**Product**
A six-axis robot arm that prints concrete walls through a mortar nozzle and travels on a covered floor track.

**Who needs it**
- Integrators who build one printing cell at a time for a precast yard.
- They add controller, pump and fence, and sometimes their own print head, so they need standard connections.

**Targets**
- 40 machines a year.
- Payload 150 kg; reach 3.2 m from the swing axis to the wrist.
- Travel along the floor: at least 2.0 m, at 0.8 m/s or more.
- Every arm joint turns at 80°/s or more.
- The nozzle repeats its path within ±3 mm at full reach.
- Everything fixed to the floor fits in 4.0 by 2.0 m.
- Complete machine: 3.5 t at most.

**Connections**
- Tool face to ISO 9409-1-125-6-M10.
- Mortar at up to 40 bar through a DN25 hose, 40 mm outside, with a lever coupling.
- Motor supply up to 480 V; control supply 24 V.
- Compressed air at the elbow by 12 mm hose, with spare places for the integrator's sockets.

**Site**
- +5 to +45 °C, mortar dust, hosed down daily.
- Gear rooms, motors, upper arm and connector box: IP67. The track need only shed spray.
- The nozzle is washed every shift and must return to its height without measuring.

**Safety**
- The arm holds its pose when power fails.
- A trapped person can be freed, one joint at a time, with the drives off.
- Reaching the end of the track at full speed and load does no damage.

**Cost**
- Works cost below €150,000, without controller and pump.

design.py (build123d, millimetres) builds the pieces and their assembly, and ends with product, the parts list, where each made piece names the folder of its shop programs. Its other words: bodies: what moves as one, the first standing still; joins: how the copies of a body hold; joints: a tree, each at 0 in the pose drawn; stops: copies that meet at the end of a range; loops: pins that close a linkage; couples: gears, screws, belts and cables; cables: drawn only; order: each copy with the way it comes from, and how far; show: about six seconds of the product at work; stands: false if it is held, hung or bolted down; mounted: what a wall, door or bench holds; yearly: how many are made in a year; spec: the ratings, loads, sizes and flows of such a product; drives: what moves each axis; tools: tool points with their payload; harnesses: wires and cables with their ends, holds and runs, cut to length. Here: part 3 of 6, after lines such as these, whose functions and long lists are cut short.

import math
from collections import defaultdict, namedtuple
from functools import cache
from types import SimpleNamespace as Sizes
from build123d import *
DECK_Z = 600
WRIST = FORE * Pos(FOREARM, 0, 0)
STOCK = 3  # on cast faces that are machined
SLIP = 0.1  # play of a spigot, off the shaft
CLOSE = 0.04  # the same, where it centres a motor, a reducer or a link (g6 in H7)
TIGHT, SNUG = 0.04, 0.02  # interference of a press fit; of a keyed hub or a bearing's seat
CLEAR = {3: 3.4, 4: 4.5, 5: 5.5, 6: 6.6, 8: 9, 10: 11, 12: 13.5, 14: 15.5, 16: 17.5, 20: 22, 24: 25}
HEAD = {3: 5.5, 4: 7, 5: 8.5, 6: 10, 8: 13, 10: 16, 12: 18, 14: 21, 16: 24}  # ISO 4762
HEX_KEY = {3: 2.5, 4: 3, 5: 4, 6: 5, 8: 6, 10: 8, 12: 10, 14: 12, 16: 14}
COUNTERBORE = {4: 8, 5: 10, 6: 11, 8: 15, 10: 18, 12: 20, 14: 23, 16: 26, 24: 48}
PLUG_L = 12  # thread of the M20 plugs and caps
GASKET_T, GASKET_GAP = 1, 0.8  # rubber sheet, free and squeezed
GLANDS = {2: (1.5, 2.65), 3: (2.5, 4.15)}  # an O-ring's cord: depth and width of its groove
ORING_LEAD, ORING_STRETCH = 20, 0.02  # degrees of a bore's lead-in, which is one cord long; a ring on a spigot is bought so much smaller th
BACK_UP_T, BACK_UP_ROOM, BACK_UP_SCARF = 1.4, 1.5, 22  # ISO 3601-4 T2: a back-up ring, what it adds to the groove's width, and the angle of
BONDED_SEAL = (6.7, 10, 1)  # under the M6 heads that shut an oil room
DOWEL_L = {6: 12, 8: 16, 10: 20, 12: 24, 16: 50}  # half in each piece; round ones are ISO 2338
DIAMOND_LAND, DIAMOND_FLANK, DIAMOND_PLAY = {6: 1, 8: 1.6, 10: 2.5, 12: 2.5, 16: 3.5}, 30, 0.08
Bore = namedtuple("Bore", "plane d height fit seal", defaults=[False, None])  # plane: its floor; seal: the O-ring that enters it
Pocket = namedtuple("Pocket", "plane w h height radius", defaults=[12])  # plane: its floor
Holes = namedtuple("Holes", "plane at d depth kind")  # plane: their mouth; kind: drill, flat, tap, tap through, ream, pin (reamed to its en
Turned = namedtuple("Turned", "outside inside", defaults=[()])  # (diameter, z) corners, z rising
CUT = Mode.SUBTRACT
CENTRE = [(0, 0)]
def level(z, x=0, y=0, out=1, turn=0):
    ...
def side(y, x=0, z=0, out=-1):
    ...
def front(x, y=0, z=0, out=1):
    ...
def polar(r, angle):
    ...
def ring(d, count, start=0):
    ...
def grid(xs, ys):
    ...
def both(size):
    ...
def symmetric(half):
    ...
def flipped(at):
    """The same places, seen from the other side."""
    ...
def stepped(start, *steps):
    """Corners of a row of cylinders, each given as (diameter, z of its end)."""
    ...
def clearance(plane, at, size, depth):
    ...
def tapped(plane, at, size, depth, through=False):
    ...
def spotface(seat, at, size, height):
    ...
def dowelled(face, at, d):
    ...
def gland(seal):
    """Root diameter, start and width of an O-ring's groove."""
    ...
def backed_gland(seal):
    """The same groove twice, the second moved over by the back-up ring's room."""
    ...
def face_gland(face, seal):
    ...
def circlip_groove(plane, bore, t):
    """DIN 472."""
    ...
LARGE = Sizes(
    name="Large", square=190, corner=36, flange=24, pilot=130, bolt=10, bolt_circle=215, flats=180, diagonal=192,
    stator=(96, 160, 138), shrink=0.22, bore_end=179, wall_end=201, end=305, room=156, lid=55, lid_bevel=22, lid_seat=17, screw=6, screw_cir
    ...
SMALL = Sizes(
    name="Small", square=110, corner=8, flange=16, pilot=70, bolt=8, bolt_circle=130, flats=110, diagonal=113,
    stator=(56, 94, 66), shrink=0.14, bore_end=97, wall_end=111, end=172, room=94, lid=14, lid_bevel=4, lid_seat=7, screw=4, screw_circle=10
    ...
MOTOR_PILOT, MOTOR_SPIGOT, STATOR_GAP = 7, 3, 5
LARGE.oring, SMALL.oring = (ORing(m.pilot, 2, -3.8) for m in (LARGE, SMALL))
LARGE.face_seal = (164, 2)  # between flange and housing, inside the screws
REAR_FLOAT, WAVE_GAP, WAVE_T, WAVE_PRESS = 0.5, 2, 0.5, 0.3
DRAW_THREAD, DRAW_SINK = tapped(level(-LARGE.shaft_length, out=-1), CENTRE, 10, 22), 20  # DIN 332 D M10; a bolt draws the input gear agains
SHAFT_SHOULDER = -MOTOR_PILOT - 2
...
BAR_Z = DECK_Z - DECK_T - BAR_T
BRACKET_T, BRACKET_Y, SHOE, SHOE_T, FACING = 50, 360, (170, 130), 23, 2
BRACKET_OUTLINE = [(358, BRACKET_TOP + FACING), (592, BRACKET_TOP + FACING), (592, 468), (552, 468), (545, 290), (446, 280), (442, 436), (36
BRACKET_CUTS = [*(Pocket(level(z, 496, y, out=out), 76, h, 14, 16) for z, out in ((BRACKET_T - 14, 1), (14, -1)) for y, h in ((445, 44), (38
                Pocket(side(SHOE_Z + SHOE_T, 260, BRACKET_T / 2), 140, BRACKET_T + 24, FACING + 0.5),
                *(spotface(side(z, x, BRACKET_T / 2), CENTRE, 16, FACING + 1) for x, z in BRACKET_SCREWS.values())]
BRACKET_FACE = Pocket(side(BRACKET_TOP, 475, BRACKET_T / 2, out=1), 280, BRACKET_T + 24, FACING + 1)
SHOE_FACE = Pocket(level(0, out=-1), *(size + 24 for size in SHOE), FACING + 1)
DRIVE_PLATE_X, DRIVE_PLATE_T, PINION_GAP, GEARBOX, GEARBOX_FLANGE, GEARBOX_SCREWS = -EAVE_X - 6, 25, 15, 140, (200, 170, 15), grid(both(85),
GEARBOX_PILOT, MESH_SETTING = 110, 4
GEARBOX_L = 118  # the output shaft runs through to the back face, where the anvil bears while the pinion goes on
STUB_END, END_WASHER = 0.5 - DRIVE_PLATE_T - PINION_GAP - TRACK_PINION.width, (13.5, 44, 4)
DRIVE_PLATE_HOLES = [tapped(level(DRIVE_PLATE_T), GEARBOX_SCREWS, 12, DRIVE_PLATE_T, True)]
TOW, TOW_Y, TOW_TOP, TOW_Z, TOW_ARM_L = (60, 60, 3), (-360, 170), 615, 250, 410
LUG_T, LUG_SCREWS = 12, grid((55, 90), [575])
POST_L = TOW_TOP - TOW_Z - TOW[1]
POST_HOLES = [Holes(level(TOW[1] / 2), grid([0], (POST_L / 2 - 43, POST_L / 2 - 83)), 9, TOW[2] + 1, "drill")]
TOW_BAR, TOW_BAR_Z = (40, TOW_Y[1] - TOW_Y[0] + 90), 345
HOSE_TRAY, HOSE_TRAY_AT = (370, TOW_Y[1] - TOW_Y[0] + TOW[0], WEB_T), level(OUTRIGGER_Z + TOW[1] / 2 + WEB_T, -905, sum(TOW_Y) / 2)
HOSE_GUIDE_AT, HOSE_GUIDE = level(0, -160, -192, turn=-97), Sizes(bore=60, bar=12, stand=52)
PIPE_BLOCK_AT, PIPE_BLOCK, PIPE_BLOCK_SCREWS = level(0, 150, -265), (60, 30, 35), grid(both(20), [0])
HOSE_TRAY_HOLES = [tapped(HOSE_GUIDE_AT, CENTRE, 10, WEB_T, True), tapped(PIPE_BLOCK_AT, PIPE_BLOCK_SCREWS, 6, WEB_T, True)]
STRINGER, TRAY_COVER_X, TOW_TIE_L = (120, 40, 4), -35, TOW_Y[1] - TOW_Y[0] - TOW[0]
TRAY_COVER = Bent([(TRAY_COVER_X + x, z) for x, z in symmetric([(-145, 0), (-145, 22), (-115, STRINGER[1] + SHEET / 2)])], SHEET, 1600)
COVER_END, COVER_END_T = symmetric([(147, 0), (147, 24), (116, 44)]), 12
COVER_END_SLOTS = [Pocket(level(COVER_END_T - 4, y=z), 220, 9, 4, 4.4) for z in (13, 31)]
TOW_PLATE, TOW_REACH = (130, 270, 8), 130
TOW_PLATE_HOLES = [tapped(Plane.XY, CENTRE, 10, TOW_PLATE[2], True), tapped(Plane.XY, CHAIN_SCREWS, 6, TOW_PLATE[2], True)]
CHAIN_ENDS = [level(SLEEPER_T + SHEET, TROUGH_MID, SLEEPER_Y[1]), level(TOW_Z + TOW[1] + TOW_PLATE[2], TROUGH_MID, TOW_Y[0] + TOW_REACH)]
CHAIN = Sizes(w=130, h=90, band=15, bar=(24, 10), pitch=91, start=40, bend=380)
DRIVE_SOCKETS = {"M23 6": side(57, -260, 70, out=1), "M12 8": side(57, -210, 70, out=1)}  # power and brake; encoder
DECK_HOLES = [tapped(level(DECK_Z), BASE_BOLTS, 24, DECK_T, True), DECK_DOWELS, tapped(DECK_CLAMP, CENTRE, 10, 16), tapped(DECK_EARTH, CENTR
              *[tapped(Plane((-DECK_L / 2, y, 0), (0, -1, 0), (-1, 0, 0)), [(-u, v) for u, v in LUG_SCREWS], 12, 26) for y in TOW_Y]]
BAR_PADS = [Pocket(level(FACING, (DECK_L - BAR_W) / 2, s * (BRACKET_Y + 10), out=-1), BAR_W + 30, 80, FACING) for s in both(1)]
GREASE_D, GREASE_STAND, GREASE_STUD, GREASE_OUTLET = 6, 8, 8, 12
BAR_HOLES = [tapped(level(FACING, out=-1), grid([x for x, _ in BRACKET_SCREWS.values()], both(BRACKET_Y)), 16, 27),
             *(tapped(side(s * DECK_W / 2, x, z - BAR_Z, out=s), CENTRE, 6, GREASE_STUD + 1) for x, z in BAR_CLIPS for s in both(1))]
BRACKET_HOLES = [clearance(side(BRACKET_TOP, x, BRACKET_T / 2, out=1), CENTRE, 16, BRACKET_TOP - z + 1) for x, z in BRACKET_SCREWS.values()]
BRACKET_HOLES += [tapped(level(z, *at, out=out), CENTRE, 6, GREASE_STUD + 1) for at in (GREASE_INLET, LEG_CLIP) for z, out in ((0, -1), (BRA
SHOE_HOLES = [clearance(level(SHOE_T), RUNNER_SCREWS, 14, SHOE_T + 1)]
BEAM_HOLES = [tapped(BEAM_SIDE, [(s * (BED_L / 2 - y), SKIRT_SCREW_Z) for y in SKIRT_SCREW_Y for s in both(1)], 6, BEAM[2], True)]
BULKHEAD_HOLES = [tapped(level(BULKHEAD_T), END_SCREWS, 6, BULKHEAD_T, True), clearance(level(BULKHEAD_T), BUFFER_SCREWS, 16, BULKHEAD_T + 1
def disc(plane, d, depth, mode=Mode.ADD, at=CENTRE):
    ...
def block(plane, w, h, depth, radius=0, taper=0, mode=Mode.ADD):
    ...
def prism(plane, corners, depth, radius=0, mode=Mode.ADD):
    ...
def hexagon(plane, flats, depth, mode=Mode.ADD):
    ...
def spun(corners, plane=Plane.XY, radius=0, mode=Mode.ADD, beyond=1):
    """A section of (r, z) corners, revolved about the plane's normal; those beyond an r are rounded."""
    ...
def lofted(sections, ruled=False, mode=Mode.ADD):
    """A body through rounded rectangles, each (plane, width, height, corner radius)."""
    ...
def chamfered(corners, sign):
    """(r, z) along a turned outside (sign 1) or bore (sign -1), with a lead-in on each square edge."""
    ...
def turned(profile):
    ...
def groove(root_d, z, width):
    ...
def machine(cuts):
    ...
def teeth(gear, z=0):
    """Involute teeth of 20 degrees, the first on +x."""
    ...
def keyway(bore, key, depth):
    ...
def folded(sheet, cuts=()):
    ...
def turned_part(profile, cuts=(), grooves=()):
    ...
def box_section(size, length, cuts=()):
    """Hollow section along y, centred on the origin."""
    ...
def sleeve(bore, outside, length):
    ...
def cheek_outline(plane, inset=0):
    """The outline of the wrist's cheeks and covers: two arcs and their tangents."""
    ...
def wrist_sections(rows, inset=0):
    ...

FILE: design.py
@cache
def wrist_casting():
    with BuildPart() as wrist:
        lofted(wrist_sections(WRIST_ROWS))
        extrude(cheek_outline(side(CABLE_SIDE + STOCK)), CABLE_SIDE - GEAR_SIDE + 2 * STOCK, dir=(0, -1, 0))
        prism(side(FORK_GAP), [(200, -150), (200, 150), (-240, 150), (-138, 30), (-138, -30), (-240, -150)], 2 * FORK_GAP, 40, CUT)  # the fork
        block(side(FORK_GAP, WRIST_NOSE[0] - 20, out=1), 40, WRIST_NOSE[1], CABLE_SIDE - FORK_GAP - 2, 3)
        disc(side(0), R5.body - 2 * STOCK, 200, CUT)
        disc(side(0, out=1), JOURNAL_SEAL[1] - 2 * STOCK, 200, CUT)
        disc(side(CABLE_SIDE + 10, MOTOR5_X), 132, 300, CUT)  # room for motor 5
        lofted([(front(-425), 100, 100, 48), (front(-400), 160, 160, 76), (front(-355, -6), 200, 186, 54), (front(-300, -4), 200, 198, 30), (front(-250, -4), 200, 190, 30)], True, CUT)
        disc(front(WRIST_BACK - 10), 98, 60, CUT)
        block(side(CABLE_SIDE + 10, -246), 116, 130, 90, 46, mode=CUT)  # cable window
        for s in both(1):
            prism(side(GEAR_SIDE + 48), [(x, s * z) for x, z in ((-106, 24), (-128, 24), (-136, 50), (-160, 90), (-70, 94))][::-s], 60, 8, CUT)  # oil rooms
        disc(TIE_BAR, 12, 145)
    return wrist.part


def make_wrist_body():
    with BuildPart() as wrist:
        add(wrist_casting())
        machine(WRIST_CUTS + WRIST_HOLES)
    return wrist.part


def wrist_cover_casting(kind):
    outside, inside = WRIST_COVER_ROWS[kind]
    with BuildPart() as room:
        loft([cheek_outline(level(z), inset) for z, inset in ((-STOCK, COVER_RIM), *inside)], ruled=True)
        if kind == "gear":
            spun([(0, -PLUG_L - 1), (17, -PLUG_L - 1), (24.5, -2), (26, 8), (0, 8)], GEAR_PLUG, mode=CUT)  # wall round the plug's counterbore
    with BuildPart() as cover:
        loft([cheek_outline(level(z), inset) for z, inset in ((-STOCK, 0), *outside)], ruled=True)
        add(room.part, mode=CUT)
        if kind == "gear":
            spun([(0, -PLUG_L - 1), (17, -PLUG_L - 1), (23, -2), (19, 7), (0, 7)], GEAR_PLUG)
            for at in LEVEL_SCREWS:
                spun([(0, -12), (7, -12), (9, 1), (0, 1)], level(LEVEL_SEAT.origin.Z, *at))
    return cover.part


def wrist_cover_cuts(kind):
    at, top = GEAR_COVER_SCREWS if kind == "gear" else CABLE_COVER_SCREWS, WRIST_COVER_H[kind]
    cuts = [Pocket(level(0, -108, out=-1), 480, 260, STOCK + 1), spotface(level(WRIST_COVER_SEAT), at, 6 if kind == "gear" else 8, top - WRIST_COVER_SEAT)]
    if kind == "gear":
        cuts += [Bore(level(top - 2, x), d, 2.5) for x, d in ((0, 62), (IDLER_X, 66), (MOTOR5_X, 52))] + [Bore(GEAR_PLUG, 40, 12), spotface(LEVEL_SEAT, LEVEL_SCREWS, 6, 8)]
    return cuts


def wrist_cover_holes(kind):
    holes = [clearance(level(WRIST_COVER_SEAT), GEAR_COVER_SCREWS if kind == "gear" else CABLE_COVER_SCREWS, 6, WRIST_COVER_SEAT + 1)]
    return holes + [tapped(GEAR_PLUG, CENTRE, 20, PLUG_L + 1, True), tapped(LEVEL_SEAT, LEVEL_SCREWS, 6, 12, True), COVER_DIMPLES] * (kind == "gear")


def make_wrist_cover(kind):
    with BuildPart() as cover:
        add(wrist_cover_casting(kind))
        machine(wrist_cover_cuts(kind) + wrist_cover_holes(kind))
    return cover.part


@cache
def tilt_casting():
    with BuildPart() as tilt:
        lofted([(front(TILT_TAIL), 132, 124, 34), (front(TILT_TAIL + 22), TILT_SIZE, 140, 36), (front(30), TILT_SIZE, TILT_SIZE, 46), (front(72), 164, 164, 72), (front(MOTOR6_X + 3 + STOCK), 166, 166, 78)], ruled=True)
        disc(side(TILT_SIDE + STOCK), 148, 2 * (TILT_SIDE + STOCK))
        block(front(TILT_TAIL + 12), SMALL.flats + 10, SMALL.flats + 10, 240, 34, mode=CUT)  # room for motor 6
        disc(side(TILT_SIDE + 10), JOURNAL_BORE, 50, CUT)  # way of its cable
    return tilt.part


def make_tilt_housing():
    with BuildPart() as tilt:
        add(tilt_casting())
        machine(TILT_CUTS + TILT_HOLES)
    return tilt.part


# ================================================================ the arm's turned and flat pieces
def roll_shaft_body():
    start, end, back = ROLL_SHAFT.outside[0][1] - STOCK, ROLL_SHAFT.outside[-1][1], TUBE_X - ROLL_FLANGE - STOCK
    with BuildPart() as shaft:
        spun([(0, start), (66.5, start), (69, ROLL_BEARING_X), (78, SEAL_X - LIP_CONE[1]), (78, back - 4), (81, back - 1), (105, back), (105, end + STOCK), (0, end + STOCK)])
    return shaft.part


def roll_shaft_room():
    r = ROLL_SHAFT_BORE / 2
    with BuildPart() as room:
        spun([(0, -130), (r, -130), (r, -72), (52, -50), (52, 300), (0, 300)])
    return room.part


def make_roll_shaft():
    with BuildPart() as shaft:
        turned(ROLL_SHAFT)
        for seal in (TUBE_SEAL, ROLL_SPIGOT_SEAL):
            groove(*gland(seal))
        add(roll_shaft_room(), mode=CUT)
        machine(ROLL_SHAFT_HOLES)
    return shaft.part


def make_motor_plate():
    return turned_part(MOTOR5_PLATE, MOTOR5_PLATE_CUTS + MOTOR5_PLATE_HOLES, [gland(MOTOR5_PLATE_SEAL)])


def make_idler_pin():
    return turned_part(IDLER_PIN, grooves=[IDLER_GROOVE])


def make_wrist_journal():
    return turned_part(JOURNAL, JOURNAL_HOLES)


def make_reducer_mount():
    return turned_part(MOUNT, MOUNT_CUTS + MOUNT_HOLES)


def make_tool_flange():
    return turned_part(TOOL_FLANGE, FLANGE_CUTS + FLANGE_HOLES + FLANGE_PINS)

def make_stop_block():
    with BuildPart() as stop:
        block(Plane.XY, *STOP_BLOCK)
        machine(STOP_BLOCK_HOLES)
    return stop.part


def make_stop_pin():
    return turned_part(STOP_PIN, [STOP_PIN_DIMPLE])


def cable_tube_profile(size):
    """Its tapered end leads it into the lip seal."""
    d, wall, length = size
    return Turned([(d - 1.7, 0), (d - SLIP, 3), (d - SLIP, length)], stepped(0, (d - 2 * wall, length)))


def make_cable_tube(size):
    return turned_part(cable_tube_profile(size))


def gear_blank(gear):
    inside = IDLER_BORE if gear is IDLER else stepped(0, (gear.bore, gear.width))
    return Turned(stepped(0, (gear.module * (gear.teeth + 2), gear.width)), inside)


def make_gear(gear):
    with BuildPart() as wheel:
        teeth(gear)
        spun([(0, 0), *chamfered(gear_blank(gear).inside, -1), (0, gear.width)], mode=CUT)
        if gear.key:
            keyway(gear.bore, gear.key, gear.width)
    return wheel.part


def make_connector_plate():
    with BuildPart() as plate:
        block(Plane.XY, *PANEL, 8)
        disc(Plane.XY, CLEAR[6], PANEL[2], CUT, BOX_SCREWS)
        block(level(0, *POWER_SOCKET.at), *POWER_SOCKET.window, PANEL[2], 2, mode=CUT)
        disc(Plane.XY, SIGNAL_SOCKET.d + 0.5, PANEL[2], CUT, [SIGNAL_SOCKET.at])
        disc(Plane.XY, 16.5, PANEL[2], CUT, [AIR_PORT])
        disc(level(0, *BRAKE_BOARD.at), 18, PANEL[2], CUT, BUTTONS)
        disc(level(0, *BRAKE_BOARD.at), 5, PANEL[2], CUT, [LAMP])
        machine(PANEL_HOLES)
    return plate.part


def make_connector_plate_gasket():
    with BuildPart() as gasket:
        block(Plane.XY, *PANEL[:2], BOX_GASKET_T, 8)
        block(Plane.XY, *BOX_OPENING, BOX_GASKET_T, 16, mode=CUT)
        disc(Plane.XY, CLEAR[6], BOX_GASKET_T, CUT, BOX_SCREWS)
    return gasket.part


def make_potting_sleeve():
    return turned_part(POTTING_SLEEVE)


def make_potting():
    return sleeve(BUNDLE_D, POTTING_BORE - CLOSE, POTTING_L + POTTING_COLLAR)


def make_wrist_gasket(screws):
    with BuildPart() as gasket:
        extrude(cheek_outline(Plane.XY), GASKET_T, dir=(0, 0, 1))
        extrude(cheek_outline(Plane.XY, COVER_RIM), GASKET_T, dir=(0, 0, 1), mode=CUT)
        disc(Plane.XY, CLEAR[6], GASKET_T, CUT, screws)
    return gasket.part


def make_rear_cover_gasket():
    with BuildPart() as gasket:
        add(sleeve(CUP_BORE, CUP_D, GASKET_T))
        disc(Plane.XY, CLEAR[6], GASKET_T, CUT, COVER_SCREWS)
    return gasket.part


def make_motor_lid_gasket():
    with BuildPart() as gasket:
        prism(Plane.XY, octagon(LARGE), GASKET_T)
        disc(Plane.XY, LARGE.room, GASKET_T, CUT)
        disc(Plane.XY, CLEAR[LARGE.screw], GASKET_T, CUT, corner_screws(LARGE))
    return gasket.part


def make_button_membrane():
    with BuildPart() as membrane:
        block(level(0, y=BUTTONS[0][1]), 146, 26, 1, 10)
    return membrane.part


def make_board(board):
    with BuildPart() as card:
        block(Plane.XY, *board.size, BOARD_T)
        disc(Plane.XY, 3.2, BOARD_T, CUT, board.holes)
        if board.pegs:
            disc(Plane.XY, HOLDER_PEG, BOARD_T, CUT, board.pegs)
    return card.part


def make_elbow_bracket():
    return folded(ELBOW_BRACKET, ELBOW_BRACKET_HOLES)


def make_socket_plate():
    return folded(SOCKET_PLATE, SOCKET_WINDOWS)


def make_cable_carrier():
    return folded(CABLE_CARRIER)


# ================================================================ motors
def octagon(m, inset=0):
    a = m.flats / 2 - inset
    b = (m.diagonal / 2 - inset) * math.sqrt(2) - a
    return [(a, b), (b, a), (-b, a), (-a, b), (-a, -b), (-b, -a), (b, -a), (a, -b)]


def corner_screws(m):
    a, b = octagon(m)[0]
    return ring(m.screw_circle, 4, round(math.degrees(math.atan2(b, a))))


def screw_depth(m):
    return 2 * m.screw + 1


def socket_face(m, socket):
    return front(m.flats / 2, *socket.at)


def socket_depth(m):
    return (m.flats - m.brake[1]) / 2 - 2


def motor_flange_profile(m):
    top = m.flange + MOTOR_SPIGOT
    return Turned(stepped(-MOTOR_PILOT, (m.pilot - CLOSE, 0), (1.5 * m.square, m.flange), (m.stator[1] - CLOSE, top)),
                  stepped(-MOTOR_PILOT, (m.seal[1], m.seal[2] - MOTOR_PILOT), (m.front[0] + 0.35 * (m.front[1] - m.front[0]) + 0.3, top - m.front[2]), (m.front[1] - SNUG, top)))


def motor_flange_cuts(m):
    seats = spotface(level(m.screw + 1, out=-1), flipped(corner_screws(m)), m.screw, m.screw + 1)
    return [seats, face_gland(level(m.flange), m.face_seal)] if m is LARGE else [seats]


def motor_flange_holes(m):
    return [clearance(level(m.flange), corner_screws(m), m.screw, m.flange), clearance(level(m.flange), ring(m.bolt_circle, 4, 45), m.bolt, m.flange + 1)]


def make_motor_flange(m):
    with BuildPart() as flange:
        turned(motor_flange_profile(m))
        groove(*gland(m.oring))
        block(level(-10), m.square, m.square, 60, m.corner, mode=Mode.INTERSECT)
        machine(motor_flange_cuts(m) + motor_flange_holes(m))
    return flange.part


def rear_bearing_z(m):
    return m.wall_end - WAVE_GAP - m.rear[2]


def motor_bores(m):
    return stepped(m.flange, (m.stator[1], m.flange + STATOR_GAP + m.stator[2]), (m.stator[1] - 2, m.bore_end), (m.rear[1] - 6, rear_bearing_z(m) - REAR_FLOAT), (m.rear[1] + SNUG, m.wall_end), (m.room, m.end))


def motor_housing_holes(m):
    wall = m.wall_end - m.bore_end
    return [
        tapped(level(m.flange, out=-1), flipped(corner_screws(m)), m.screw, screw_depth(m) + 2),
        tapped(level(m.end), corner_screws(m), m.screw, screw_depth(m) + 2),
        tapped(level(m.wall_end), ring(m.brake_circle, 3, 60), m.brake_screw, wall, True),
        Holes(level(m.wall_end), [polar(m.lead_r, LEAD_ANGLE)], LEAD_HOLE, wall + 1, "drill"),
        *(Holes(socket_face(m, socket), CENTRE, socket.d, socket_depth(m), "drill") for socket in (m.power, m.signal)),
    ]


def make_motor_housing(m):
    with BuildPart() as housing:
        prism(level(m.flange), octagon(m), m.end - m.flange)
        spun([(0, m.flange), *chamfered(motor_bores(m), -1), (0, m.end)], mode=CUT)
        machine(motor_housing_holes(m))
    return housing.part


def motor_lid_body(m, wall=0):
    faces = []
    for z, inset in ((-STOCK, wall), (m.lid - m.lid_bevel - 0.6 * wall, wall + 1), (m.lid - wall, m.lid_bevel + 0.7 * wall)):
        with BuildSketch(level(z)) as outline:
            Polygon(*octagon(m, inset), align=None)
        faces.append(outline.sketch.face())
    with BuildPart() as body:
        loft(faces, ruled=True)
    return body.part


def motor_lid_casting(m):
    with BuildPart() as room:
        add(motor_lid_body(m, LID_WALL))
        disc(level(-STOCK), 3.6 * m.screw, m.lid + STOCK, CUT, corner_screws(m))
    with BuildPart() as lid:
        add(motor_lid_body(m))
        add(room.part, mode=CUT)
    return lid.part


def motor_lid_cuts(m):
    return [Pocket(level(0, out=-1), m.flats + 10, m.flats + 10, STOCK + 1), spotface(level(m.lid_seat), corner_screws(m), m.screw, m.lid - m.lid_seat)]


def motor_lid_holes(m):
    return [clearance(level(m.lid_seat), corner_screws(m), m.screw, m.lid_seat + 1)]


def make_motor_lid(m):
    with BuildPart() as lid:
        add(motor_lid_casting(m))
        machine(motor_lid_cuts(m) + motor_lid_holes(m))
    return lid.part


def motor_shaft_profile(m):
    shoulder, brake_end = m.flange + MOTOR_SPIGOT, m.wall_end + m.brake[2]
    return Turned(stepped(-m.shaft_length, (m.shaft + SNUG, SHAFT_SHOULDER), (m.front[0] + 0.01, shoulder), (m.rotor_seat + 1.5, shoulder + 10), (m.rotor_seat + TIGHT, m.bore_end - 16),
                          (m.rear[0] + 4, rear_bearing_z(m)), (m.rear[0] + 0.01, m.wall_end), (m.brake[0] + 0.03, brake_end), (RESOLVER[0] + SNUG, brake_end + 2 + RESOLVER[2])))


def key_seat(d, key, z):
    w, h, length = key
    return Pocket(front(d / 2 - 0.6 * h, z=z), w, length, h, w / 2 - 0.01)


def key_seats(m):
    """For the gear, and for the brake's hub."""
    return [key_seat(m.shaft, m.key, m.key[2] / 2 + 2.5 - m.shaft_length), key_seat(m.brake[0], m.brake_key, m.wall_end + m.brake[2] - 1 - BRAKE_HUB_L / 2)]


def make_motor_shaft(m):
    return turned_part(motor_shaft_profile(m), [*key_seats(m), DRAW_THREAD] if m is LARGE else key_seats(m))


def make_wave_spring(m):
    """One turn of three waves, with a gap; drawn a little higher than the room that it presses in."""
    swing, sections = (WAVE_GAP + WAVE_PRESS - WAVE_T) / 2, []
    for angle in range(5, 360, 10):
        with BuildSketch(Plane.XZ.rotated((0, 0, angle))) as section:
            with Locations((m.rear[1] / 2 - 1.75, WAVE_GAP / 2 + swing * math.sin(math.radians(3 * angle)))):
                Rectangle(2.5, WAVE_T)
        sections.append(section.sketch.face())
    with BuildPart() as spring:
        loft(sections)
    return spring.part


def holder_profile(m):
    """Its rim centres it in the housing's bore, which is turned with the rear bearing's seat."""
    return Turned(stepped(0, (m.room - CLOSE, HOLDER_T)), stepped(0, (RESOLVER[1] - 5, 2), (RESOLVER[1] + SNUG, HOLDER_T)))


def holder_flat(m):
    """The leads pass here."""
    return Pocket(front(m.brake[1] / 2 - 4, z=HOLDER_T / 2), m.room, 4 * HOLDER_T, (m.room - m.brake[1]) / 2 + 5)


def holder_holes(m):
    return [clearance(level(HOLDER_T), ring(m.brake_circle, 3, 60), m.brake_screw, HOLDER_T + 1)]


def make_resolver_holder(m):
    return turned_part(holder_profile(m), [holder_flat(m), *holder_holes(m)])


def make_stator(m):
    return sleeve(m.stator[0], m.stator[1] + m.shrink, m.stator[2])


def make_rotor(m):
    return sleeve(m.rotor_seat, m.stator[0] - 2, m.stator[2] - 16)


def inner_ring_d(bearing):
    return bearing[0] + 0.32 * (bearing[1] - bearing[0])


def make_brake(m):
    """Magnet body, armature and end plate, with the room of the friction disc between them."""
    with BuildPart() as brake:
        add(sleeve(m.rear[1] - 6, *m.brake[1:]))
        disc(level(m.brake[2] - 11), m.brake_circle - 9, 6, CUT)
        disc(Plane.XY, CLEAR[m.brake_screw], m.brake[2], CUT, ring(m.brake_circle, 3, 60))
    return brake.part


def make_brake_disc(m):
    with BuildPart() as hub:
        disc(level(m.brake[2] - 1 - BRAKE_HUB_L), m.rear[1] - 8, BRAKE_HUB_L)
        disc(level(m.brake[2] - 10.8), m.brake_circle - 11, 5.6)
        disc(Plane.XY, m.brake[0], m.brake[2], CUT)
        keyway(m.brake[0], m.brake_key, m.brake[2])
    return hub.part


def make_motor_socket(m, size):
    """z = 0 is the housing's flat; the terminals lie inside, beside the brake."""
    with BuildPart() as socket:
        disc(Plane.XY, size.d - SLIP, -socket_depth(m))
        if size.barrel:
            block(Plane.XY, size.d + 6, size.d + 6, 4, 4)
            disc(Plane.XY, int(size.plug[1:3]), size.barrel)
    return socket.part


def make_key(key):
    with BuildPart() as part:
        block(Plane.XY, key[0], key[2], key[1], key[0] / 2 - 0.01)
    return part.part


# ================================================================ reducers
RUNNING = 0.05


def ridged(d, start, end, play=0):
    """A round with a ridge at the flange's height, for a reducer's turning parts."""
    r = d / 2 + play
    return [(0, start), (r, start), (r, 3 - play), (r + 4, 3 - play), (r + 4, 13 + play), (r, 13 + play), (r, end), (0, end)]


def make_reducer_case(r):
    with BuildPart() as case:
        turned(Turned(stepped(-r.back, (r.body - CLOSE, 0), (r.flange, r.t), (r.body - CLOSE, r.top))))
        spun(ridged(r.carrier - CLOSE, -r.back, r.top, RUNNING), mode=CUT)
        groove(*gland(r.oring))
        if r is R1:
            groove(*gland(r.upper_oring))
            disc(side(0, z=r.port_z), OIL_WAY, r.body, CUT)
        disc(Plane.XY, CLEAR[r.bolt], r.t, CUT, r.holes)
    return case.part


def make_reducer_carrier(r):
    with BuildPart() as carrier:
        spun(ridged(r.carrier - CLOSE, -r.back, r.face))
        machine([carrier_pin(r)])
        if r.hollow or r.through:
            spun(ridged(r.input, -r.back, r.face, RUNNING), mode=CUT)
        else:
            disc(level(-r.back), r.input + 1, r.back + 20, CUT)
        if r is R1:
            disc(level(r.face), SWING_GEAR.module * (SWING_GEAR.teeth + 4), -SWING_GEAR.width - 5, CUT)
            disc(level(r.face), SWING_PINION.module * (SWING_PINION.teeth + 4), -SWING_GEAR.width - 5, CUT, [polar(centres(SWING_PINION, SWING_GEAR), MOTOR1_ANGLE)])
            groove(r.carrier - 2 * OIL_WAY, r.port_z - OIL_WAY / 2, OIL_WAY)
            disc(level(r.port_z), 2 * OIL_WAY, 60, CUT, [polar(r.carrier / 2 - 11, MOTOR1_ANGLE)])
        if r is R1 or r.through:
            machine([face_gland(level(r.face), r.face_seal)])
        if r is R4:
            machine([Bore(level(r.face - r.recess[1]), *r.recess, True, ROLL_SPIGOT_SEAL)])
        if r.through:
            disc(level(-r.back), CLEAR[r.out_bolt], r.back + r.face, CUT, r.out)
            disc(level(-r.back), COUNTERBORE[r.out_bolt], r.back + 4, CUT, r.out)
        else:
            disc(level(r.face), r.out_bolt, -carrier_thread(r), CUT, r.out)
    return carrier.part


def carrier_thread(r):
    return 16 if r is R6 else 30


def carrier_pin(r):
    return dowelled(level(r.face), *r.pin)


def make_drawn_gear(r, end):
    """Input gear of reducer 2 or 3, bored for the whole shaft and its draw bolt; z = 0 is the shaft's shoulder."""
    length, seat = SHAFT_SHOULDER - end, SHAFT_SHOULDER + LARGE.shaft_length + 2
    with BuildPart() as gear:
        turned(Turned(stepped(-length, (r.input - 2.5, 40 - length), (r.input - SNUG, 0))))
        disc(Plane.XY, LARGE.shaft, -seat, CUT)
        keyway(LARGE.shaft, LARGE.key, -seat)
        disc(Plane.XY, CLEAR[DRAW_THREAD.d], -length, CUT)
        disc(level(-length), COUNTERBORE[DRAW_THREAD.d], DRAW_SINK, CUT)
    return gear.part


def make_input_gear(r, m, length):
    """The reducer's input gear, on the motor's shaft; z = 0 is its end at the motor."""
    with BuildPart() as gear:
        disc(Plane.XY, r.input, -length)
        disc(Plane.XY, m.shaft, -m.key[2] - 8, CUT)
        keyway(m.shaft, m.key, -m.key[2] - 8)
    return gear.part


def tube_seal_seat(r):
    return level(R1.gear_z + SWING_GEAR.width, out=-1) if r is R1 else level(R4.gear_z)


def make_lip_seal(size):
    """Its lip is drawn as it presses on the shaft."""
    bore, outside, width = size
    return sleeve(bore - 0.6, outside, width)


def make_centre_gear(r, gear):
    z = r.gear_z
    with BuildPart() as wheel:
        spun(ridged(r.input, min(-r.back, z), max(r.face - 10, z)))
        teeth(gear, z)
        disc(level(-100), r.hollow, 200, CUT)
        disc(tube_seal_seat(r), *r.tube_seal[1:], CUT)
    return wheel.part


def make_input_shaft():
    """Input of reducer 5, with its key. It runs through to the output face, where the anvil bears while the gear goes on"""
    start = GEAR_SIDE - R5_Y - 4 - WRIST_GEAR.width
    with BuildPart() as shaft:
        spun(ridged(R5.input, start + WRIST_GEAR.width, R5.face - 1))
        disc(level(start), SMALL.shaft + SNUG, WRIST_GEAR.width)
        block(front(5, z=start + 9), SMALL.key[0], SMALL.key[2], SMALL.key[1], 2)
    return shaft.part


# ================================================================ balancer
def make_balancer_barrel():
    return turned_part(BARREL, BARREL_CUTS + BARREL_HOLES)


def make_balancer_cap():
    return turned_part(CAP, CAP_HOLES, CAP_GROOVES)


def make_balancer_head():
    return turned_part(CYLINDER_HEAD, CYLINDER_HEAD_HOLES, backed_gland(HEAD_SEAL))


def make_balancer_liner():
    return turned_part(LINER, LINER_PORTS)


def make_guide_bush():
    return turned_part(GUIDE)


def make_wiper():
    """Its lip is drawn as it presses on the rod."""
    r, outside, width = WIPER[0] / 2, WIPER[1] / 2, WIPER[2]
    with BuildPart() as wiper:
        spun([(r + 1, 0), (outside, 0), (outside, width), (r + 2, width), (r + 0.5, width + 2), (r - 0.3, width + 2), (r - 0.3, width + 1), (r + 1, width - 2)])
    return wiper.part


def piston_grooves():
    return [(bore, z, width) for _, (bore, _, width), z in PISTON_RINGS]


def make_piston():
    return turned_part(PISTON, PISTON_HOLES, piston_grooves())


def make_guide_band():
    with BuildPart() as band:
        add(sleeve(*GUIDE_BAND))
        block(level(0, LINER_BORE / 2), 10, 2, GUIDE_BAND[2], mode=CUT)
    return band.part


def make_pull_rod():
    root, width = THREAD_RELIEF
    return turned_part(ROD, grooves=[(root, z, width) for z in (-width, ROD_LENGTH)])


def rod_eye_blank():
    with BuildPart() as eye:
        disc(level(-EYE_T / 2), EYE_D, EYE_T)
        block(level(-EYE_T / 2, (EYE_NECK + STOCK) / 2), EYE_NECK + STOCK, 46, EYE_T)
    return eye.part


def make_rod_eye():
    with BuildPart() as eye:
        add(rod_eye_blank())
        machine(EYE_CUTS + EYE_HOLES)
    return eye.part


def ear_pin_relief():
    root, width = THREAD_RELIEF
    return root, EAR_NUT + 1 - width, width


def make_ear_pin():
    return turned_part(EAR_PIN, EAR_PIN_HOLES, [ear_pin_relief()])


def make_ear_spacer():
    return turned_part(EAR_SPACER)


def make_trunnion_pin():
    return turned_part(TRUNNION_PIN)


def pillow_block_blank():
    with BuildPart() as pillow:
        block(level(-BLOCK_T / 2, y=(5 - BLOCK_H - STOCK) / 2), BLOCK_L, BLOCK_H + 5 + STOCK, BLOCK_T)
        disc(level(-BLOCK_T / 2), 64, BLOCK_T)
    return pillow.part


def make_pillow_block():
    with BuildPart() as pillow:
        add(pillow_block_blank())
        machine(BLOCK_CUTS + BLOCK_HOLES)
    return pillow.part


# ================================================================ print head
def make_head_plate():
    with BuildPart() as plate:
        disc(Plane.XY, FLANGE_D, HEAD_PLATE_T)
        block(level(0, NOZZLE_X / 2), NOZZLE_X, SLEEVE_W, HEAD_PLATE_T)
        disc(level(0, NOZZLE_X), SLEEVE_W, HEAD_PLATE_T)
        disc(Plane.XY, CLEAR[10], HEAD_PLATE_T, CUT, TOOL_SCREWS)
        disc(level(0, NOZZLE_X), PIPE_D + 1, HEAD_PLATE_T, CUT)
        machine(HEAD_PLATE_HOLES)
    return plate.part


def make_head_web():
    end = NOZZLE_X - math.sqrt(WEB_T * (SLEEVE_W - WEB_T))
    with BuildPart() as web:
        prism(Plane.XY, [(-30, 0), (end, 0), (end, -72), (-30, -22)], WEB_T)
    return web.part


def make_head_sleeve():
    return turned_part(HEAD_SLEEVE, [SLEEVE_SCREWS])


def make_nozzle_pipe():
    with BuildPart() as pipe:
        turned(NOZZLE_PIPE)
        groove(PIPE_RELIEF[0], PIPE_TOP - PIPE_THREAD[2], PIPE_RELIEF[1])
        groove(TIP_RELIEF[0], TIP_TOP - TIP_RELIEF[1], TIP_RELIEF[1])
        machine([PIPE_DIMPLE])
        disc(level(PIPE_END), PIPE_BORE, PIPE_TOP - PIPE_END, CUT)
    return pipe.part


def make_nozzle_body():
    top = -HEAD_PLATE_T - SLEEVE_H
    with BuildPart() as body:
        spun([(0, FIN_END), (23, FIN_END), (25, top), (0, top)])
        for angle in range(0, 360, 60):
            prism(Plane.XZ.rotated((0, 0, angle)).offset(-3), [(20, FIN_END), (26, FIN_END), (37, top), (20, top)], 6)
        disc(level(FIN_END), PIPE_D + 0.4, top - FIN_END, CUT)
    return body.part


def make_nozzle_tip():
    return turned_part(NOZZLE_TIP, [Bore(level(TIP_TOP - TIP_TAPPED), TIP_THREAD[0], TIP_TAPPED)])


def make_tip_clamp():
    with BuildPart() as clamp:
        disc(Plane.XY, 42, 18)
        disc(side(22, 27, 9), 13, 44)
        block(level(2, 22), 10, 24, 14)
        disc(Plane.XY, 38, 18, CUT)
    return clamp.part


def make_coupling():
    """Lever coupling DN25; z = 0 is the mouth of its G1 thread."""
    with BuildPart() as coupling:
        hexagon(Plane.XY, 42, 14)
        spun([(0, 14), (19, 14), (19, 22), (27, 22), (27, 74), (19, COUPLING_H), (FERRULE[0] / 2, COUPLING_H), (FERRULE[0] / 2, COUPLING_H + 12), (0, COUPLING_H + 12)])
        block(level(52), 76, 16, 24, 4)
        for s in both(1):
            prism(side(5 * s, out=-s), [(s * x, s * z) for x, z in ((29, 54), (38, 54), (36, 15), (33, -12), (28, -12), (30, 15))], 10)  # lever
        disc(Plane.XY, PIPE_BORE, COUPLING_H + 12, CUT)
        disc(Plane.XY, PIPE_THREAD[0], PIPE_THREAD[2] + 2, CUT)
    return coupling.part


# ================================================================ track
def make_sleeper():
    with BuildPart() as sleeper:
        block(level(0, sum(SLEEPER_X) / 2), SLEEPER_X[1] - SLEEPER_X[0], SLEEPER_W, SLEEPER_T, 10)
        disc(Plane.XY, 22, SLEEPER_T, CUT, grid(ANCHOR_X, both(75)))  # floor anchors M20
        machine(SLEEPER_HOLES)
    return sleeper.part


def make_cross_member():
    return box_section(CROSS, BED_W)


def make_beam():
    return box_section(BEAM, BED_L, BEAM_HOLES)


def make_strip(strip):
    with BuildPart() as bar:
        block(Plane.XY, strip.w, strip.length, strip.bar)
        machine([strip.holes])
    return bar.part


def make_epoxy_seat(strip):
    with BuildPart() as seat:
        block(level(strip.bar), strip.w, strip.length, EPOXY_T + SEAT_SHOULDER)
        block(level(strip.bar + EPOXY_T, strip.shoulder - strip.w / 2), strip.w, strip.length, SEAT_SHOULDER, mode=CUT)
        disc(level(strip.bar), CLEAR[strip.holes.d], EPOXY_T, CUT, strip.holes.at)
    return seat.part


def make_bulkhead():
    with BuildPart() as bulkhead:
        prism(Plane.XY, symmetric([(BED_W / 2, 0), (BED_W / 2, 110), (BUFFER_X + 40, BUFFER_Z - 30), (BUFFER_X + 40, BUFFER_Z + 38), (392, BUFFER_Z + 38), (262, 525)]), BULKHEAD_T, 25)
        machine(BULKHEAD_HOLES)
    return bulkhead.part


def make_end_plate():
    with BuildPart() as plate:
        prism(Plane.XY, symmetric([(SHOULDER_LINE[0] + 7, 20), (SHOULDER_LINE[0] + 7, SHOULDER_LINE[1]), (HOOD_X + 1, HOOD_Z + 1)]), SHEET, 4)
        disc(Plane.XY, CLEAR[6], SHEET, CUT, END_SCREWS)
    return plate.part


def make_hood():
    return folded(HOOD)


def make_skirt():
    return folded(SKIRT)


def make_rack_skirt():
    return folded(RACK_SKIRT)

def make_hood_post():
    return folded(HOOD_POST, HOOD_POST_HOLES)


def make_tray():
    return folded(TRAY)


def make_trough_lid():
    return folded(TROUGH_LID)


def make_lid_rib():
    with BuildPart() as rib:
        prism(Plane.XY, LID_RIB, WEB_T)
    return rib.part


def make_trough_end():
    half = (TROUGH_X[1] - TROUGH_X[0]) / 2 + 1
    with BuildPart() as plate:
        prism(Plane.XY, symmetric([(half, SLEEPER_T), (half, TROUGH_Z - 29), (half - 45, TROUGH_Z + 1)]), SHEET, 3)
    return plate.part


def make_rail():
    _, h, length = RAIL
    with BuildPart() as rail:
        prism(side(length / 2), rail_outline(0), length)
        disc(Plane.XY, 16, h, CUT, RAIL_SCREWS)
        disc(level(h), 23, -20, CUT, RAIL_SCREWS)
    return rail.part


def rail_outline(play):
    half, h = RAIL[0] / 2 + play, RAIL[1] + play
    return symmetric([(half, 0), (half, 16), (half - 6, 22), (half - 6, 28), (half, 34), (half, h)])


def make_runner():
    w, length, h = RUNNER
    with BuildPart() as runner:
        block(level(13), 100, length, h - 15)
        block(level(h - 26), w, 120, 26)
        prism(side(length), rail_outline(RUNNING), 2 * length, mode=CUT)
        disc(level(h), 14, -26, CUT, RUNNER_SCREWS)
    return runner.part


def make_rack():
    """Along +y from the origin, teeth down; its back lies at x = 0."""
    m = TRACK_PINION.module
    lean, gap = math.tan(math.radians(20)), RACK_PITCH / 4 + BACKLASH / 2
    length, root = RACK_TEETH * RACK_PITCH, 2.25 * m
    tooth = symmetric([(gap - 1.25 * m * lean - RACK_PITCH / 2, root), (gap + m * lean - RACK_PITCH / 2, 0)])
    flanks = [((k + 0.5) * RACK_PITCH + y, z) for k in range(RACK_TEETH) for y, z in tooth]
    with BuildPart() as rack:
        prism(front(0), [(0, RACK_SIZE), (length, RACK_SIZE), (length, root), *flanks[::-1], (0, root)], -RACK_SIZE)
        holes = [(y - RACK_START, z - RACK_Z) for y, z in RACK_SCREWS]
        disc(front(0), CLEAR[8], -RACK_SIZE, CUT, holes)
        disc(front(-RACK_SIZE), COUNTERBORE[8], 9, CUT, holes)
    return rack.part


def make_buffer_spacer():
    return turned_part(BUFFER_SPACER, [BUFFER_THREAD])


def make_buffer(size, thread, stud_length):
    d, length = size
    with BuildPart() as buffer:
        spun([(0, -stud_length), (thread / 2, -stud_length), (thread / 2, 0), (d / 2, 0), (d / 2, length - 6), (d / 2 - 6, length), (0, length)])
    return buffer.part


# ================================================================ carriage
def deck_blank(below=0, above=0):
    with BuildPart() as blank:
        block(level(DECK_Z + above), DECK_L, DECK_W, -DECK_T - below - above, DECK_CORNER)
    return blank.part


def make_deck():
    with BuildPart() as deck:
        add(deck_blank())
        machine(DECK_HOLES)
    return deck.part


def deck_bar_blank():
    with BuildPart() as blank:
        block(level(0, (DECK_L - BAR_W) / 2), BAR_W, DECK_W, BAR_T)
    return blank.part


def make_deck_bar():
    with BuildPart() as bar:
        add(deck_bar_blank())
        machine(BAR_PADS + BAR_HOLES)
    return bar.part


def bracket_blank():
    with BuildPart() as blank:
        prism(Plane.XY, BRACKET_OUTLINE, BRACKET_T, 3)
    return blank.part


def make_carriage_bracket():
    with BuildPart() as bracket:
        add(bracket_blank())
        machine([*BRACKET_CUTS, BRACKET_FACE, *BRACKET_HOLES])
    return bracket.part


def shoe_blank():
    with BuildPart() as blank:
        block(level(-FACING), *SHOE, SHOE_T + FACING, 8)
    return blank.part


def make_bracket_shoe():
    with BuildPart() as shoe:
        add(shoe_blank())
        machine([SHOE_FACE, *SHOE_HOLES])
    return shoe.part


def make_drive_plate():
    """Its fork guides the drive's pilot up into mesh."""
    with BuildPart() as plate:
        prism(Plane.XY, symmetric([(105, -90), (150, BAR_Z - PINION_Z)]), DRIVE_PLATE_T)
        block(level(0, y=MESH_SETTING - 95), GEARBOX_PILOT + 1, 300, DRIVE_PLATE_T, 50, mode=CUT)
        machine(DRIVE_PLATE_HOLES)
    return plate.part


def make_track_drive():
    """Right-angle gearbox and servo motor; z = 0 is the mounting face, the shaft points to -z, the motor to -x."""
    with BuildPart() as drive:
        block(Plane.XY, GEARBOX, GEARBOX, GEARBOX_L, 8)
        disc(Plane.XY, GEARBOX_PILOT, -10)
        block(front(-GEARBOX / 2, z=60, out=-1), 114, 114, 300, 14)
        disc(Plane((-355, 45, 108), (0, 0, 1), (*polar(1, 105), 0)), 12, 300)  # the brake's hand lever, up beside the deck's edge
        for size, face in DRIVE_SOCKETS.items():
            disc(face, int(size[1:3]), 22)
        block(Plane.XY, *GEARBOX_FLANGE, 8)
        with BuildSketch():  # the drive slides in these slots to set the pinion's backlash, and is locked from outside
            with Locations(*GEARBOX_SCREWS):
                SlotCenterToCenter(MESH_SETTING, CLEAR[12], 90)
        extrude(amount=GEARBOX_FLANGE[2], mode=CUT)
        spun(ridged(50, -10, GEARBOX_L, RUNNING), mode=CUT)
    return drive.part


def make_track_drive_shaft():
    start = -DRIVE_PLATE_T - PINION_GAP
    with BuildPart() as shaft:
        spun(ridged(50, start, GEARBOX_L))
        disc(level(start), TRACK_PINION.bore + PINION_SHRINK, STUB_END - start)
        disc(level(STUB_END), 12, 28, CUT)
        block(side(15, z=start - TRACK_PINION.width / 2, out=1), TRACK_PINION.key[0], TRACK_PINION.key[2], TRACK_PINION.key[1], 5)
    return shaft.part


def make_tow_post():
    return box_section(TOW, POST_L, POST_HOLES)


def make_tow_arm():
    return box_section(TOW, TOW_ARM_L)


def make_tow_tie():
    return box_section(TOW, TOW_TIE_L)


def make_tow_lug():
    with BuildPart() as lug:
        block(level(0, 40, 560), 140, 80, LUG_T, 6)
        disc(Plane.XY, CLEAR[12], LUG_T, CUT, LUG_SCREWS)
    return lug.part


def make_tow_plate():
    with BuildPart() as plate:
        block(level(-TOW_PLATE[2], y=(TOW_PLATE[1] - TOW[0]) / 2 - TOW_REACH), *TOW_PLATE, 6)
        machine(TOW_PLATE_HOLES)
    return plate.part


def make_tow_bar():
    with BuildPart() as bar:
        disc(Plane.XY, *TOW_BAR)
    return bar.part


def make_hose_tray():
    with BuildPart() as tray:
        block(level(-WEB_T), *HOSE_TRAY, 10)
        machine(HOSE_TRAY_HOLES)
    return tray.part


def make_tray_cover():
    return folded(TRAY_COVER)


def make_stringer():
    return box_section(STRINGER, TRAY_COVER.length)


def cover_end_blank():
    with BuildPart() as blank:
        prism(Plane.XY, COVER_END, COVER_END_T, 3)
    return blank.part


def make_cover_end():
    with BuildPart() as end:
        add(cover_end_blank())
        machine(COVER_END_SLOTS)
    return end.part


def make_hose_guide():
    """A smooth ring on a threaded post; its axis lies along y."""
    r = (HOSE_GUIDE.bore + HOSE_GUIDE.bar) / 2
    with BuildPart() as guide:
        disc(level(-CLAMP_STUD), 10, CLAMP_STUD + HOSE_GUIDE.stand - r)
        hexagon(Plane.XY, 17, 8)
        with Locations(side(0, z=HOSE_GUIDE.stand)):
            Torus(r, HOSE_GUIDE.bar / 2)
    return guide.part


def make_grease_inlet():
    """A nipple on a block with an M6 stud; the line leaves toward +y."""
    with BuildPart() as inlet:
        disc(Plane.XY, 6, -GREASE_STUD)
        block(Plane.XY, 16, 2 * GREASE_OUTLET, GREASE_STAND + 7, 2)
        spun([(0, 0), (4.5, 0), (4.5, 3), (2.4, 5), (3.2, 8), (2, 10), (0, 10)], level(GREASE_STAND + 7))
    return inlet.part


def make_line_clip():
    with BuildPart() as clip:
        disc(Plane.XY, 6, -GREASE_STUD)
        block(Plane.XY, 14, 10, GREASE_STAND + 6, 2)
        disc(side(5, z=GREASE_STAND), GREASE_D, 10, CUT)
    return clip.part


def make_pipe_block():
    """Takes the pipe of an additive line."""
    with BuildPart() as clamp:
        block(Plane.XY, *PIPE_BLOCK, 3)
        disc(side(PIPE_BLOCK[1], z=PIPE_BLOCK[2] / 2), 25, 2 * PIPE_BLOCK[1], CUT)
        disc(Plane.XY, CLEAR[6], PIPE_BLOCK[2], CUT, PIPE_BLOCK_SCREWS)
    return clamp.part


def make_tube_cap():
    w, h, wall = TOW
    with BuildPart() as cap:
        block(Plane.XY, w, h, 4, 2 * wall)
        block(Plane.XY, w - 2 * wall + TIGHT, h - 2 * wall + TIGHT, -14, wall + 1)
    return cap.part


def make_chain_anchor(play):
    with BuildPart() as anchor:
        block(level(0, y=CHAIN.start + 30), CHAIN.w - 2 * (CHAIN.band + play), 60, CHAIN.bar[1])
        disc(Plane.XY, CLEAR[6], CHAIN.bar[1], CUT, CHAIN_SCREWS)
    return anchor.part


def make_energy_chain():
    """Two bands of links with cross bars, from the tray round the bend to the tow plate."""
    _, top_y, rise = CHAIN_ENDS[1].origin - CHAIN_ENDS[0].origin
    low, high = CHAIN.h / 2, CHAIN.h / 2 + rise
    with BuildLine() as middle:
        Line((CHAIN.start, low), (CHAIN.bend, low))
        ThreePointArc((CHAIN.bend, low), (CHAIN.bend + rise / 2, low + rise / 2), (CHAIN.bend, high))
        Line((CHAIN.bend, high), (top_y + CHAIN.start, high))
    path = middle.wire()
    with BuildPart() as chain:
        with BuildSketch(*(front(s * (CHAIN.w / 2 - CHAIN.band / 2)) for s in both(1))):
            trace(path, CHAIN.h)
        extrude(amount=CHAIN.band / 2, both=True)
        with BuildSketch(front(0)):
            for distance in range(210, int(path.length) - 120, CHAIN.pitch):
                at, along = path @ (distance / path.length), path % (distance / path.length)
                with Locations(*(at + along.cross(Vector(0, 0, s * (CHAIN.h - CHAIN.bar[1] - 4) / 2)) for s in both(1))):
                    Rectangle(*CHAIN.bar, math.degrees(math.atan2(along.Y, along.X)))
        extrude(amount=CHAIN.w / 2, both=True)
        add(make_chain_anchor(0).moved(Pos(0, top_y, rise)))
    return chain.part


def make_gusset():
    with BuildPart() as gusset:
        prism(Plane.XY, [(0, 0), (-70, 0), (-70, -8), (-8, -56), (0, -56)], WEB_T)
    return gusset.part


# ================================================================ standard parts
def make_cap_screw(d, length):
    with BuildPart() as screw:
        spun([(0, -length), (d / 2, -length), (d / 2, 0), (HEAD[d] / 2, 0), (HEAD[d] / 2, d), (0, d)])
        hexagon(level(d), HEX_KEY[d], -0.55 * d, CUT)
    return screw.part


def make_button_screw():
    with BuildPart() as screw:
        spun([(0, -12), (3, -12), (3, 0), (5.25, 0), (5.25, 0.5), (4.4, 1.8), (2.6, 3.3), (0, 3.3)])
        hexagon(level(3.3), 4, -2, CUT)
    return screw.part


def make_tapping_screw():
    with BuildPart() as screw:
        spun([(0, -13), (2.4, -13), (2.4, 0), (4.75, 0), (4.75, 2.2), (3.2, 3.7), (0, 3.7)])
        for size in ((4.6, 1), (1, 4.6)):
            block(level(3.7), *size, -2, mode=CUT)
    return screw.part


def make_base_bolt():
    with BuildPart() as bolt:
        disc(Plane.XY, 24, -100)
        hexagon(Plane.XY, 36, 15)
    return bolt.part


def make_plug(d):
    with BuildPart() as plug:
        spun([(0, -PLUG_L), (d / 2, -PLUG_L), (d / 2, 0), (d / 2 + 4, 0), (d / 2 + 4, 4), (0, 4)])
        hexagon(level(4), d / 2, -6, CUT)
    return plug.part


def make_pad_cap():
    with BuildPart() as cap:
        block(Plane.XY, 60, 60, 3, 8)
        disc(Plane.XY, 20, -14)
    return cap.part


def make_round_cap():
    with BuildPart() as cap:
        spun([(0, -PLUG_L), (10, -PLUG_L), (10, 0), (22, 0), (21, 4), (0, 4)])
    return cap.part


def make_inner_ring(bearing):
    return sleeve(bearing[0], inner_ring_d(bearing), bearing[2])


def make_outer_ring(bearing):
    return sleeve(inner_ring_d(bearing) + 0.06, *bearing[1:])


def make_eye_ring():
    with BuildPart() as race:
        add(make_outer_ring(EYE_BEARING))
        disc(level((EYE_BEARING[2] - EYE_RING_W) / 2), EYE_D, EYE_RING_W, Mode.INTERSECT)
    return race.part


def make_circlip(bore, t):
    eyes = [polar(bore / 2 - 3, angle) for angle in both(24)]
    with BuildPart() as clip:
        add(sleeve(bore - 7, circlip_groove(Plane.XY, bore, t).d, t))
        prism(Plane.XY, [(0, 0), polar(bore, -24), polar(bore, 24)], t, mode=CUT)
        disc(Plane.XY, 7, t, at=eyes)
        disc(Plane.XY, 2.5, t, CUT, eyes)
    return clip.part


def make_shaft_circlip(root, t):
    eyes = [polar(root / 2 + 1.9, angle) for angle in both(16)]
    with BuildPart() as clip:
        add(sleeve(root, root + 5, t))
        prism(Plane.XY, [(0, 0), polar(root, -16), polar(root, 16)], t, mode=CUT)
        disc(Plane.XY, 3.7, t, at=eyes)
        disc(Plane.XY, 2, t, CUT, eyes)
    return clip.part


def make_ring_clamp(kind):
    """Lined half rings on a hexagon post with a threaded stud; their axes lie along y."""
    with BuildPart() as clamp:
        disc(level(-CLAMP_STUD), 10, CLAMPS[kind][0][1] + CLAMP_STUD)
        hexagon(Plane.XY, 17, CLAMPS[kind][0][1])
        for bore, stand in CLAMPS[kind]:
            disc(side(11, z=stand), bore + 9, 22)
            block(level(stand - 5), bore + 34, 20, 10, 3)
            disc(side(11, z=stand), bore, 22, CUT)
    return clamp.part


def make_grommet(d, wall):
    with BuildPart() as grommet:
        spun([(d / 2 + r, z) for r, z in ((-wall, -16), (wall / 6, -16), (wall / 6, 0), (3.5, 0), (3.5, 3), (-wall, 3))])
    return grommet.part


def make_signal_socket():
    socket = SIGNAL_SOCKET
    with BuildPart() as part:
        block(Plane.XY, socket.flange, socket.flange, 4, 4)
        disc(level(-SOCKET_BACK), socket.d, SOCKET_BACK + socket.mouth)
        disc(Plane.XY, CLEAR[4], 4, CUT, socket.screws)
    return part.part


def make_power_socket():
    socket = POWER_SOCKET
    with BuildPart() as part:
        block(Plane.XY, *socket.base, 4, 4)
        block(Plane.XY, *socket.hood, socket.mouth, 5)
        block(Plane.XY, *(size - 1 for size in socket.window), -SOCKET_BACK, 3)
        disc(Plane.XY, CLEAR[4], 4, CUT, socket.screws)
    return part.part


def make_power_plug():
    """Hood with two locking levers, and a gland whose insert has a hole and a screen clamp for each cable."""
    socket = POWER_SOCKET
    with BuildPart() as hood:
        block(level(socket.mouth), *socket.hood, 70, 5)
        hexagon(level(socket.gland, turn=90), socket.hood[0] - 1, -24)
        for x, y in grid(both(socket.hood[0] / 2 + 1.5), both(45)):
            block(level(10, x, y), 3, 16, 34)
    return hood.part


def make_air_fitting():
    with BuildPart() as fitting:
        disc(level(-18), 16, 40)
        hexagon(Plane.XY, 22, 7)
        disc(level(-18), 8, 40, CUT)
    return fitting.part


def make_nut(d, flats, height):
    with BuildPart() as nut:
        hexagon(Plane.XY, flats, height)
        disc(Plane.XY, d, height, CUT)
    return nut.part


def make_oring(bore, cord):
    with BuildPart() as oring:
        Torus((bore + cord) / 2, cord / 2)
    return oring.part


def make_stretched_oring(seal):
    return make_oring(gland(seal)[0], seal.cord)


def make_back_up_ring(seal):
    with BuildPart() as band:
        add(sleeve(gland(seal)[0], seal.d, BACK_UP_T))
        with Locations(Pos(seal.d / 2, 0, BACK_UP_T / 2) * Rot(BACK_UP_SCARF, 0, 0)):
            Box(10, 10, 0.1, mode=CUT)
    return band.part


def make_set_screw(d, length):
    with BuildPart() as screw:
        disc(Plane.XY, d, -length)
        hexagon(Plane.XY, d / 2, -0.4 * d, CUT)
    return screw.part


def make_earth_stud():
    with BuildPart() as post:
        disc(level(-12), 8, EARTH_COLLAR + 23)
        hexagon(Plane.XY, 17, EARTH_COLLAR)
    return post.part


def make_port_fitting(height, dial=0):
    """Valve, burst plug, breather or gauge, on an M8 stud."""
    with BuildPart() as fitting:
        disc(Plane.XY, 8, -10)
        hexagon(Plane.XY, 13, height)
        if dial:
            disc(level(height), dial, 11)
    return fitting.part


def make_dowel(d):
    return turned_part(Turned(stepped(0, (d, DOWEL_L[d]))))


def make_diamond_pin(d):
    """A round shank, and a head that bears on two lands, toward +y and -y."""
    half, head, slope = DOWEL_L[d] / 2, d - DIAMOND_PLAY, math.tan(math.radians(DIAMOND_FLANK))
    tip = (math.sqrt(head ** 2 - DIAMOND_LAND[d] ** 2) + DIAMOND_LAND[d] / slope) / 2
    with BuildPart() as pin:
        turned(Turned(stepped(0, (d + TIGHT, half), (head, DOWEL_L[d]))))
        with BuildSketch(level(half)):
            Circle(d)
            Polygon((tip * slope, 0), (0, tip), (-tip * slope, 0), (0, -tip), align=None, mode=CUT)
        extrude(amount=half, mode=CUT)
    return pin.part


# ================================================================ assembly
PLACES, BODIES, JOINS, JOINTS, COUPLES, DRIVES, ORDER = defaultdict(list), defaultdict(list), [], [], [], [], []
MOTORS = {}


def point(place, *at):
    return [round(v, 3) for v in (place * Pos(*at)).position] if at else [round(v, 3) for v in place.position]


def way(place, *direction):
    return [round(v, 6) for v in ((place * Pos(*direction)).position - place.position).normalized()]


def copy_of(name, body, place):
    PLACES[name].append(place)
    BODIES[body].append(f"{name}-{len(PLACES[name])}")
    return BODIES[body][-1]


def put(steps, name, body, place, come=(0, 0, 1), travel=100, join=None):
    """One copy in a step of its own; come is the way it comes from, in its own frame."""
    copy = copy_of(name, body, place)
    steps.append({"put": [copy], "from": way(place, *come), "travel": travel})
    if join:
        JOINS.extend([copy, other, join[-1]] for other in join[:-1])
    return copy


def pour(steps, name, body, place, host):
    """Resin that sets in place, and bonds to its host."""
    copy = copy_of(name, body, place)
    steps.append({"put": [copy], "in_place": "poured"})
    JOINS.append([copy, host, "glue"])
    return copy


def put_unit(steps, parts, come, travel):
    """The parts of one bought unit, each (name, body, place), in one step."""
    copies = [copy_of(*part) for part in parts]
    steps.append({"put": copies, "from": way(parts[0][2], *come), "travel": travel})
    return copies


def put_group(steps, name, group, come, travel):
    steps += [{"group": name, "steps": group}, {"put": ["@" + name], "from": list(come), "travel": travel}]


def put_screws(steps, name, body, frame, seat, at, travel=None):
    """seat: the plane under their heads."""
    copies = [copy_of(name, body, frame * seat.location * Pos(x, y)) for x, y in at]
    steps.append({"put": copies, "from": way(frame * seat.location, 0, 0, 1), "travel": travel or float(name.rpartition("x")[2]) + 2})
    return copies


def put_dowels(steps, body, frame, holes, host):
    """Pressed into the host's holes; the next piece slides onto them. The last is the diamond pin, its lands square to the line to the middle."""
    length = DOWEL_L[holes.d]
    for x, y in holes.at:
        kind = "Diamond pin" if (x, y) == holes.at[-1] else "Dowel"
        place = frame * holes.plane.location * level(-length / 2, x, y, turn=math.degrees(math.atan2(y, x))).location
        put(steps, f"{kind} {holes.d}x{length}", body, place, travel=length + 2, join=(host, "press"))


def put_bearing(steps, name, shaft_body, seat_body, place, come, travel):
    return put_unit(steps, [(f"{name} inner ring", shaft_body, place), (f"{name} outer ring", seat_body, place)], come, travel)


def put_oring(steps, body, place, seal, come, travel):
    if seal.backed:
        middle = seal.z + seal.backed * (gland(seal)[2] / 2 + BACK_UP_ROOM - BACK_UP_T / 2)
        put(steps, f"Back-up ring {gland(seal)[0]:g}x{seal.d}", body, place * Pos(0, 0, middle - BACK_UP_T / 2), (0, 0, come), travel)
    put(steps, f"O-ring {gland(seal)[0] * (1 - ORING_STRETCH):.0f}x{seal.cord}", body, place * Pos(0, 0, seal.z), (0, 0, come), travel)


def put_face_oring(steps, body, face, seal):
    bore, cord = seal
    put(steps, f"Face O-ring {bore}x{cord}", body, face * Pos(0, 0, cord / 2 - GLANDS[cord][0]), travel=20)


def put_sealed_screws(steps, name, body, frame, seat, at, travel):
    put_screws(steps, "Bonded seal M6", body, frame, seat, at, travel)
    put_screws(steps, name, body, frame, seat.offset(BONDED_SEAL[2]), at, travel)


def put_reducer(steps, r, parts, come, travel):
    """A reducer, with its O-rings, its dowel, and the seal of its cable tube or the gear on its input."""
    unit, (name, body, seat), (_, link, output) = [], *parts[:2]
    copies = put_unit(unit, parts, come, travel)
    if r is R5:
        copies = [*copies, put(unit, "Wrist gear", "bend gear", WRIST * side(GEAR_SIDE - 4).location, travel=40, join=(copies[2], "press"))]
    put_dowels(unit, link, output, carrier_pin(r), copies[1])
    if r is R1 or r.through:
        put_face_oring(unit, link, output * Pos(0, 0, r.face), r.face_seal)
    if r is R1:
        put_oring(unit, body, seat, r.upper_oring, -come[2], 50)
    put_oring(unit, body, seat, r.oring, -come[2], 40)
    if r.hollow:
        _, wheel, place = parts[2]
        put(unit, "Swing tube seal" if r is R1 else "Roll tube seal", wheel, place * tube_seal_seat(r).location, (0, 0, -1), 20, (copies[2], "press"))
    put_group(steps, name.lower().removesuffix(" case"), unit, way(seat, *come), travel)
    return copies


def put_cover(steps, name, body, face, travel):
    """A cover on its gasket; returns the cover's place."""
    put(steps, f"{name} gasket", body, face, travel=travel)
    put(steps, name, body, face * Pos(0, 0, GASKET_GAP), travel=travel)
    return face * Pos(0, 0, GASKET_GAP)


def put_earth_stud(steps, body, pad):
    stud = put(steps, "Earth stud", body, pad.location, travel=20)
    put(steps, "Lock washer M8", body, pad.offset(EARTH_COLLAR + EARTH_LUG).location, travel=20)
    put(steps, "Nut M8", body, pad.offset(EARTH_COLLAR + EARTH_LUG + EARTH_WASHER[2]).location, travel=20)
    return {"on": stud, "by": "ring M8", "at": point(pad.location, 0, 0, EARTH_COLLAR), "out": way(pad.location, 1, 0, 0), "row": [0, 0, 1]}
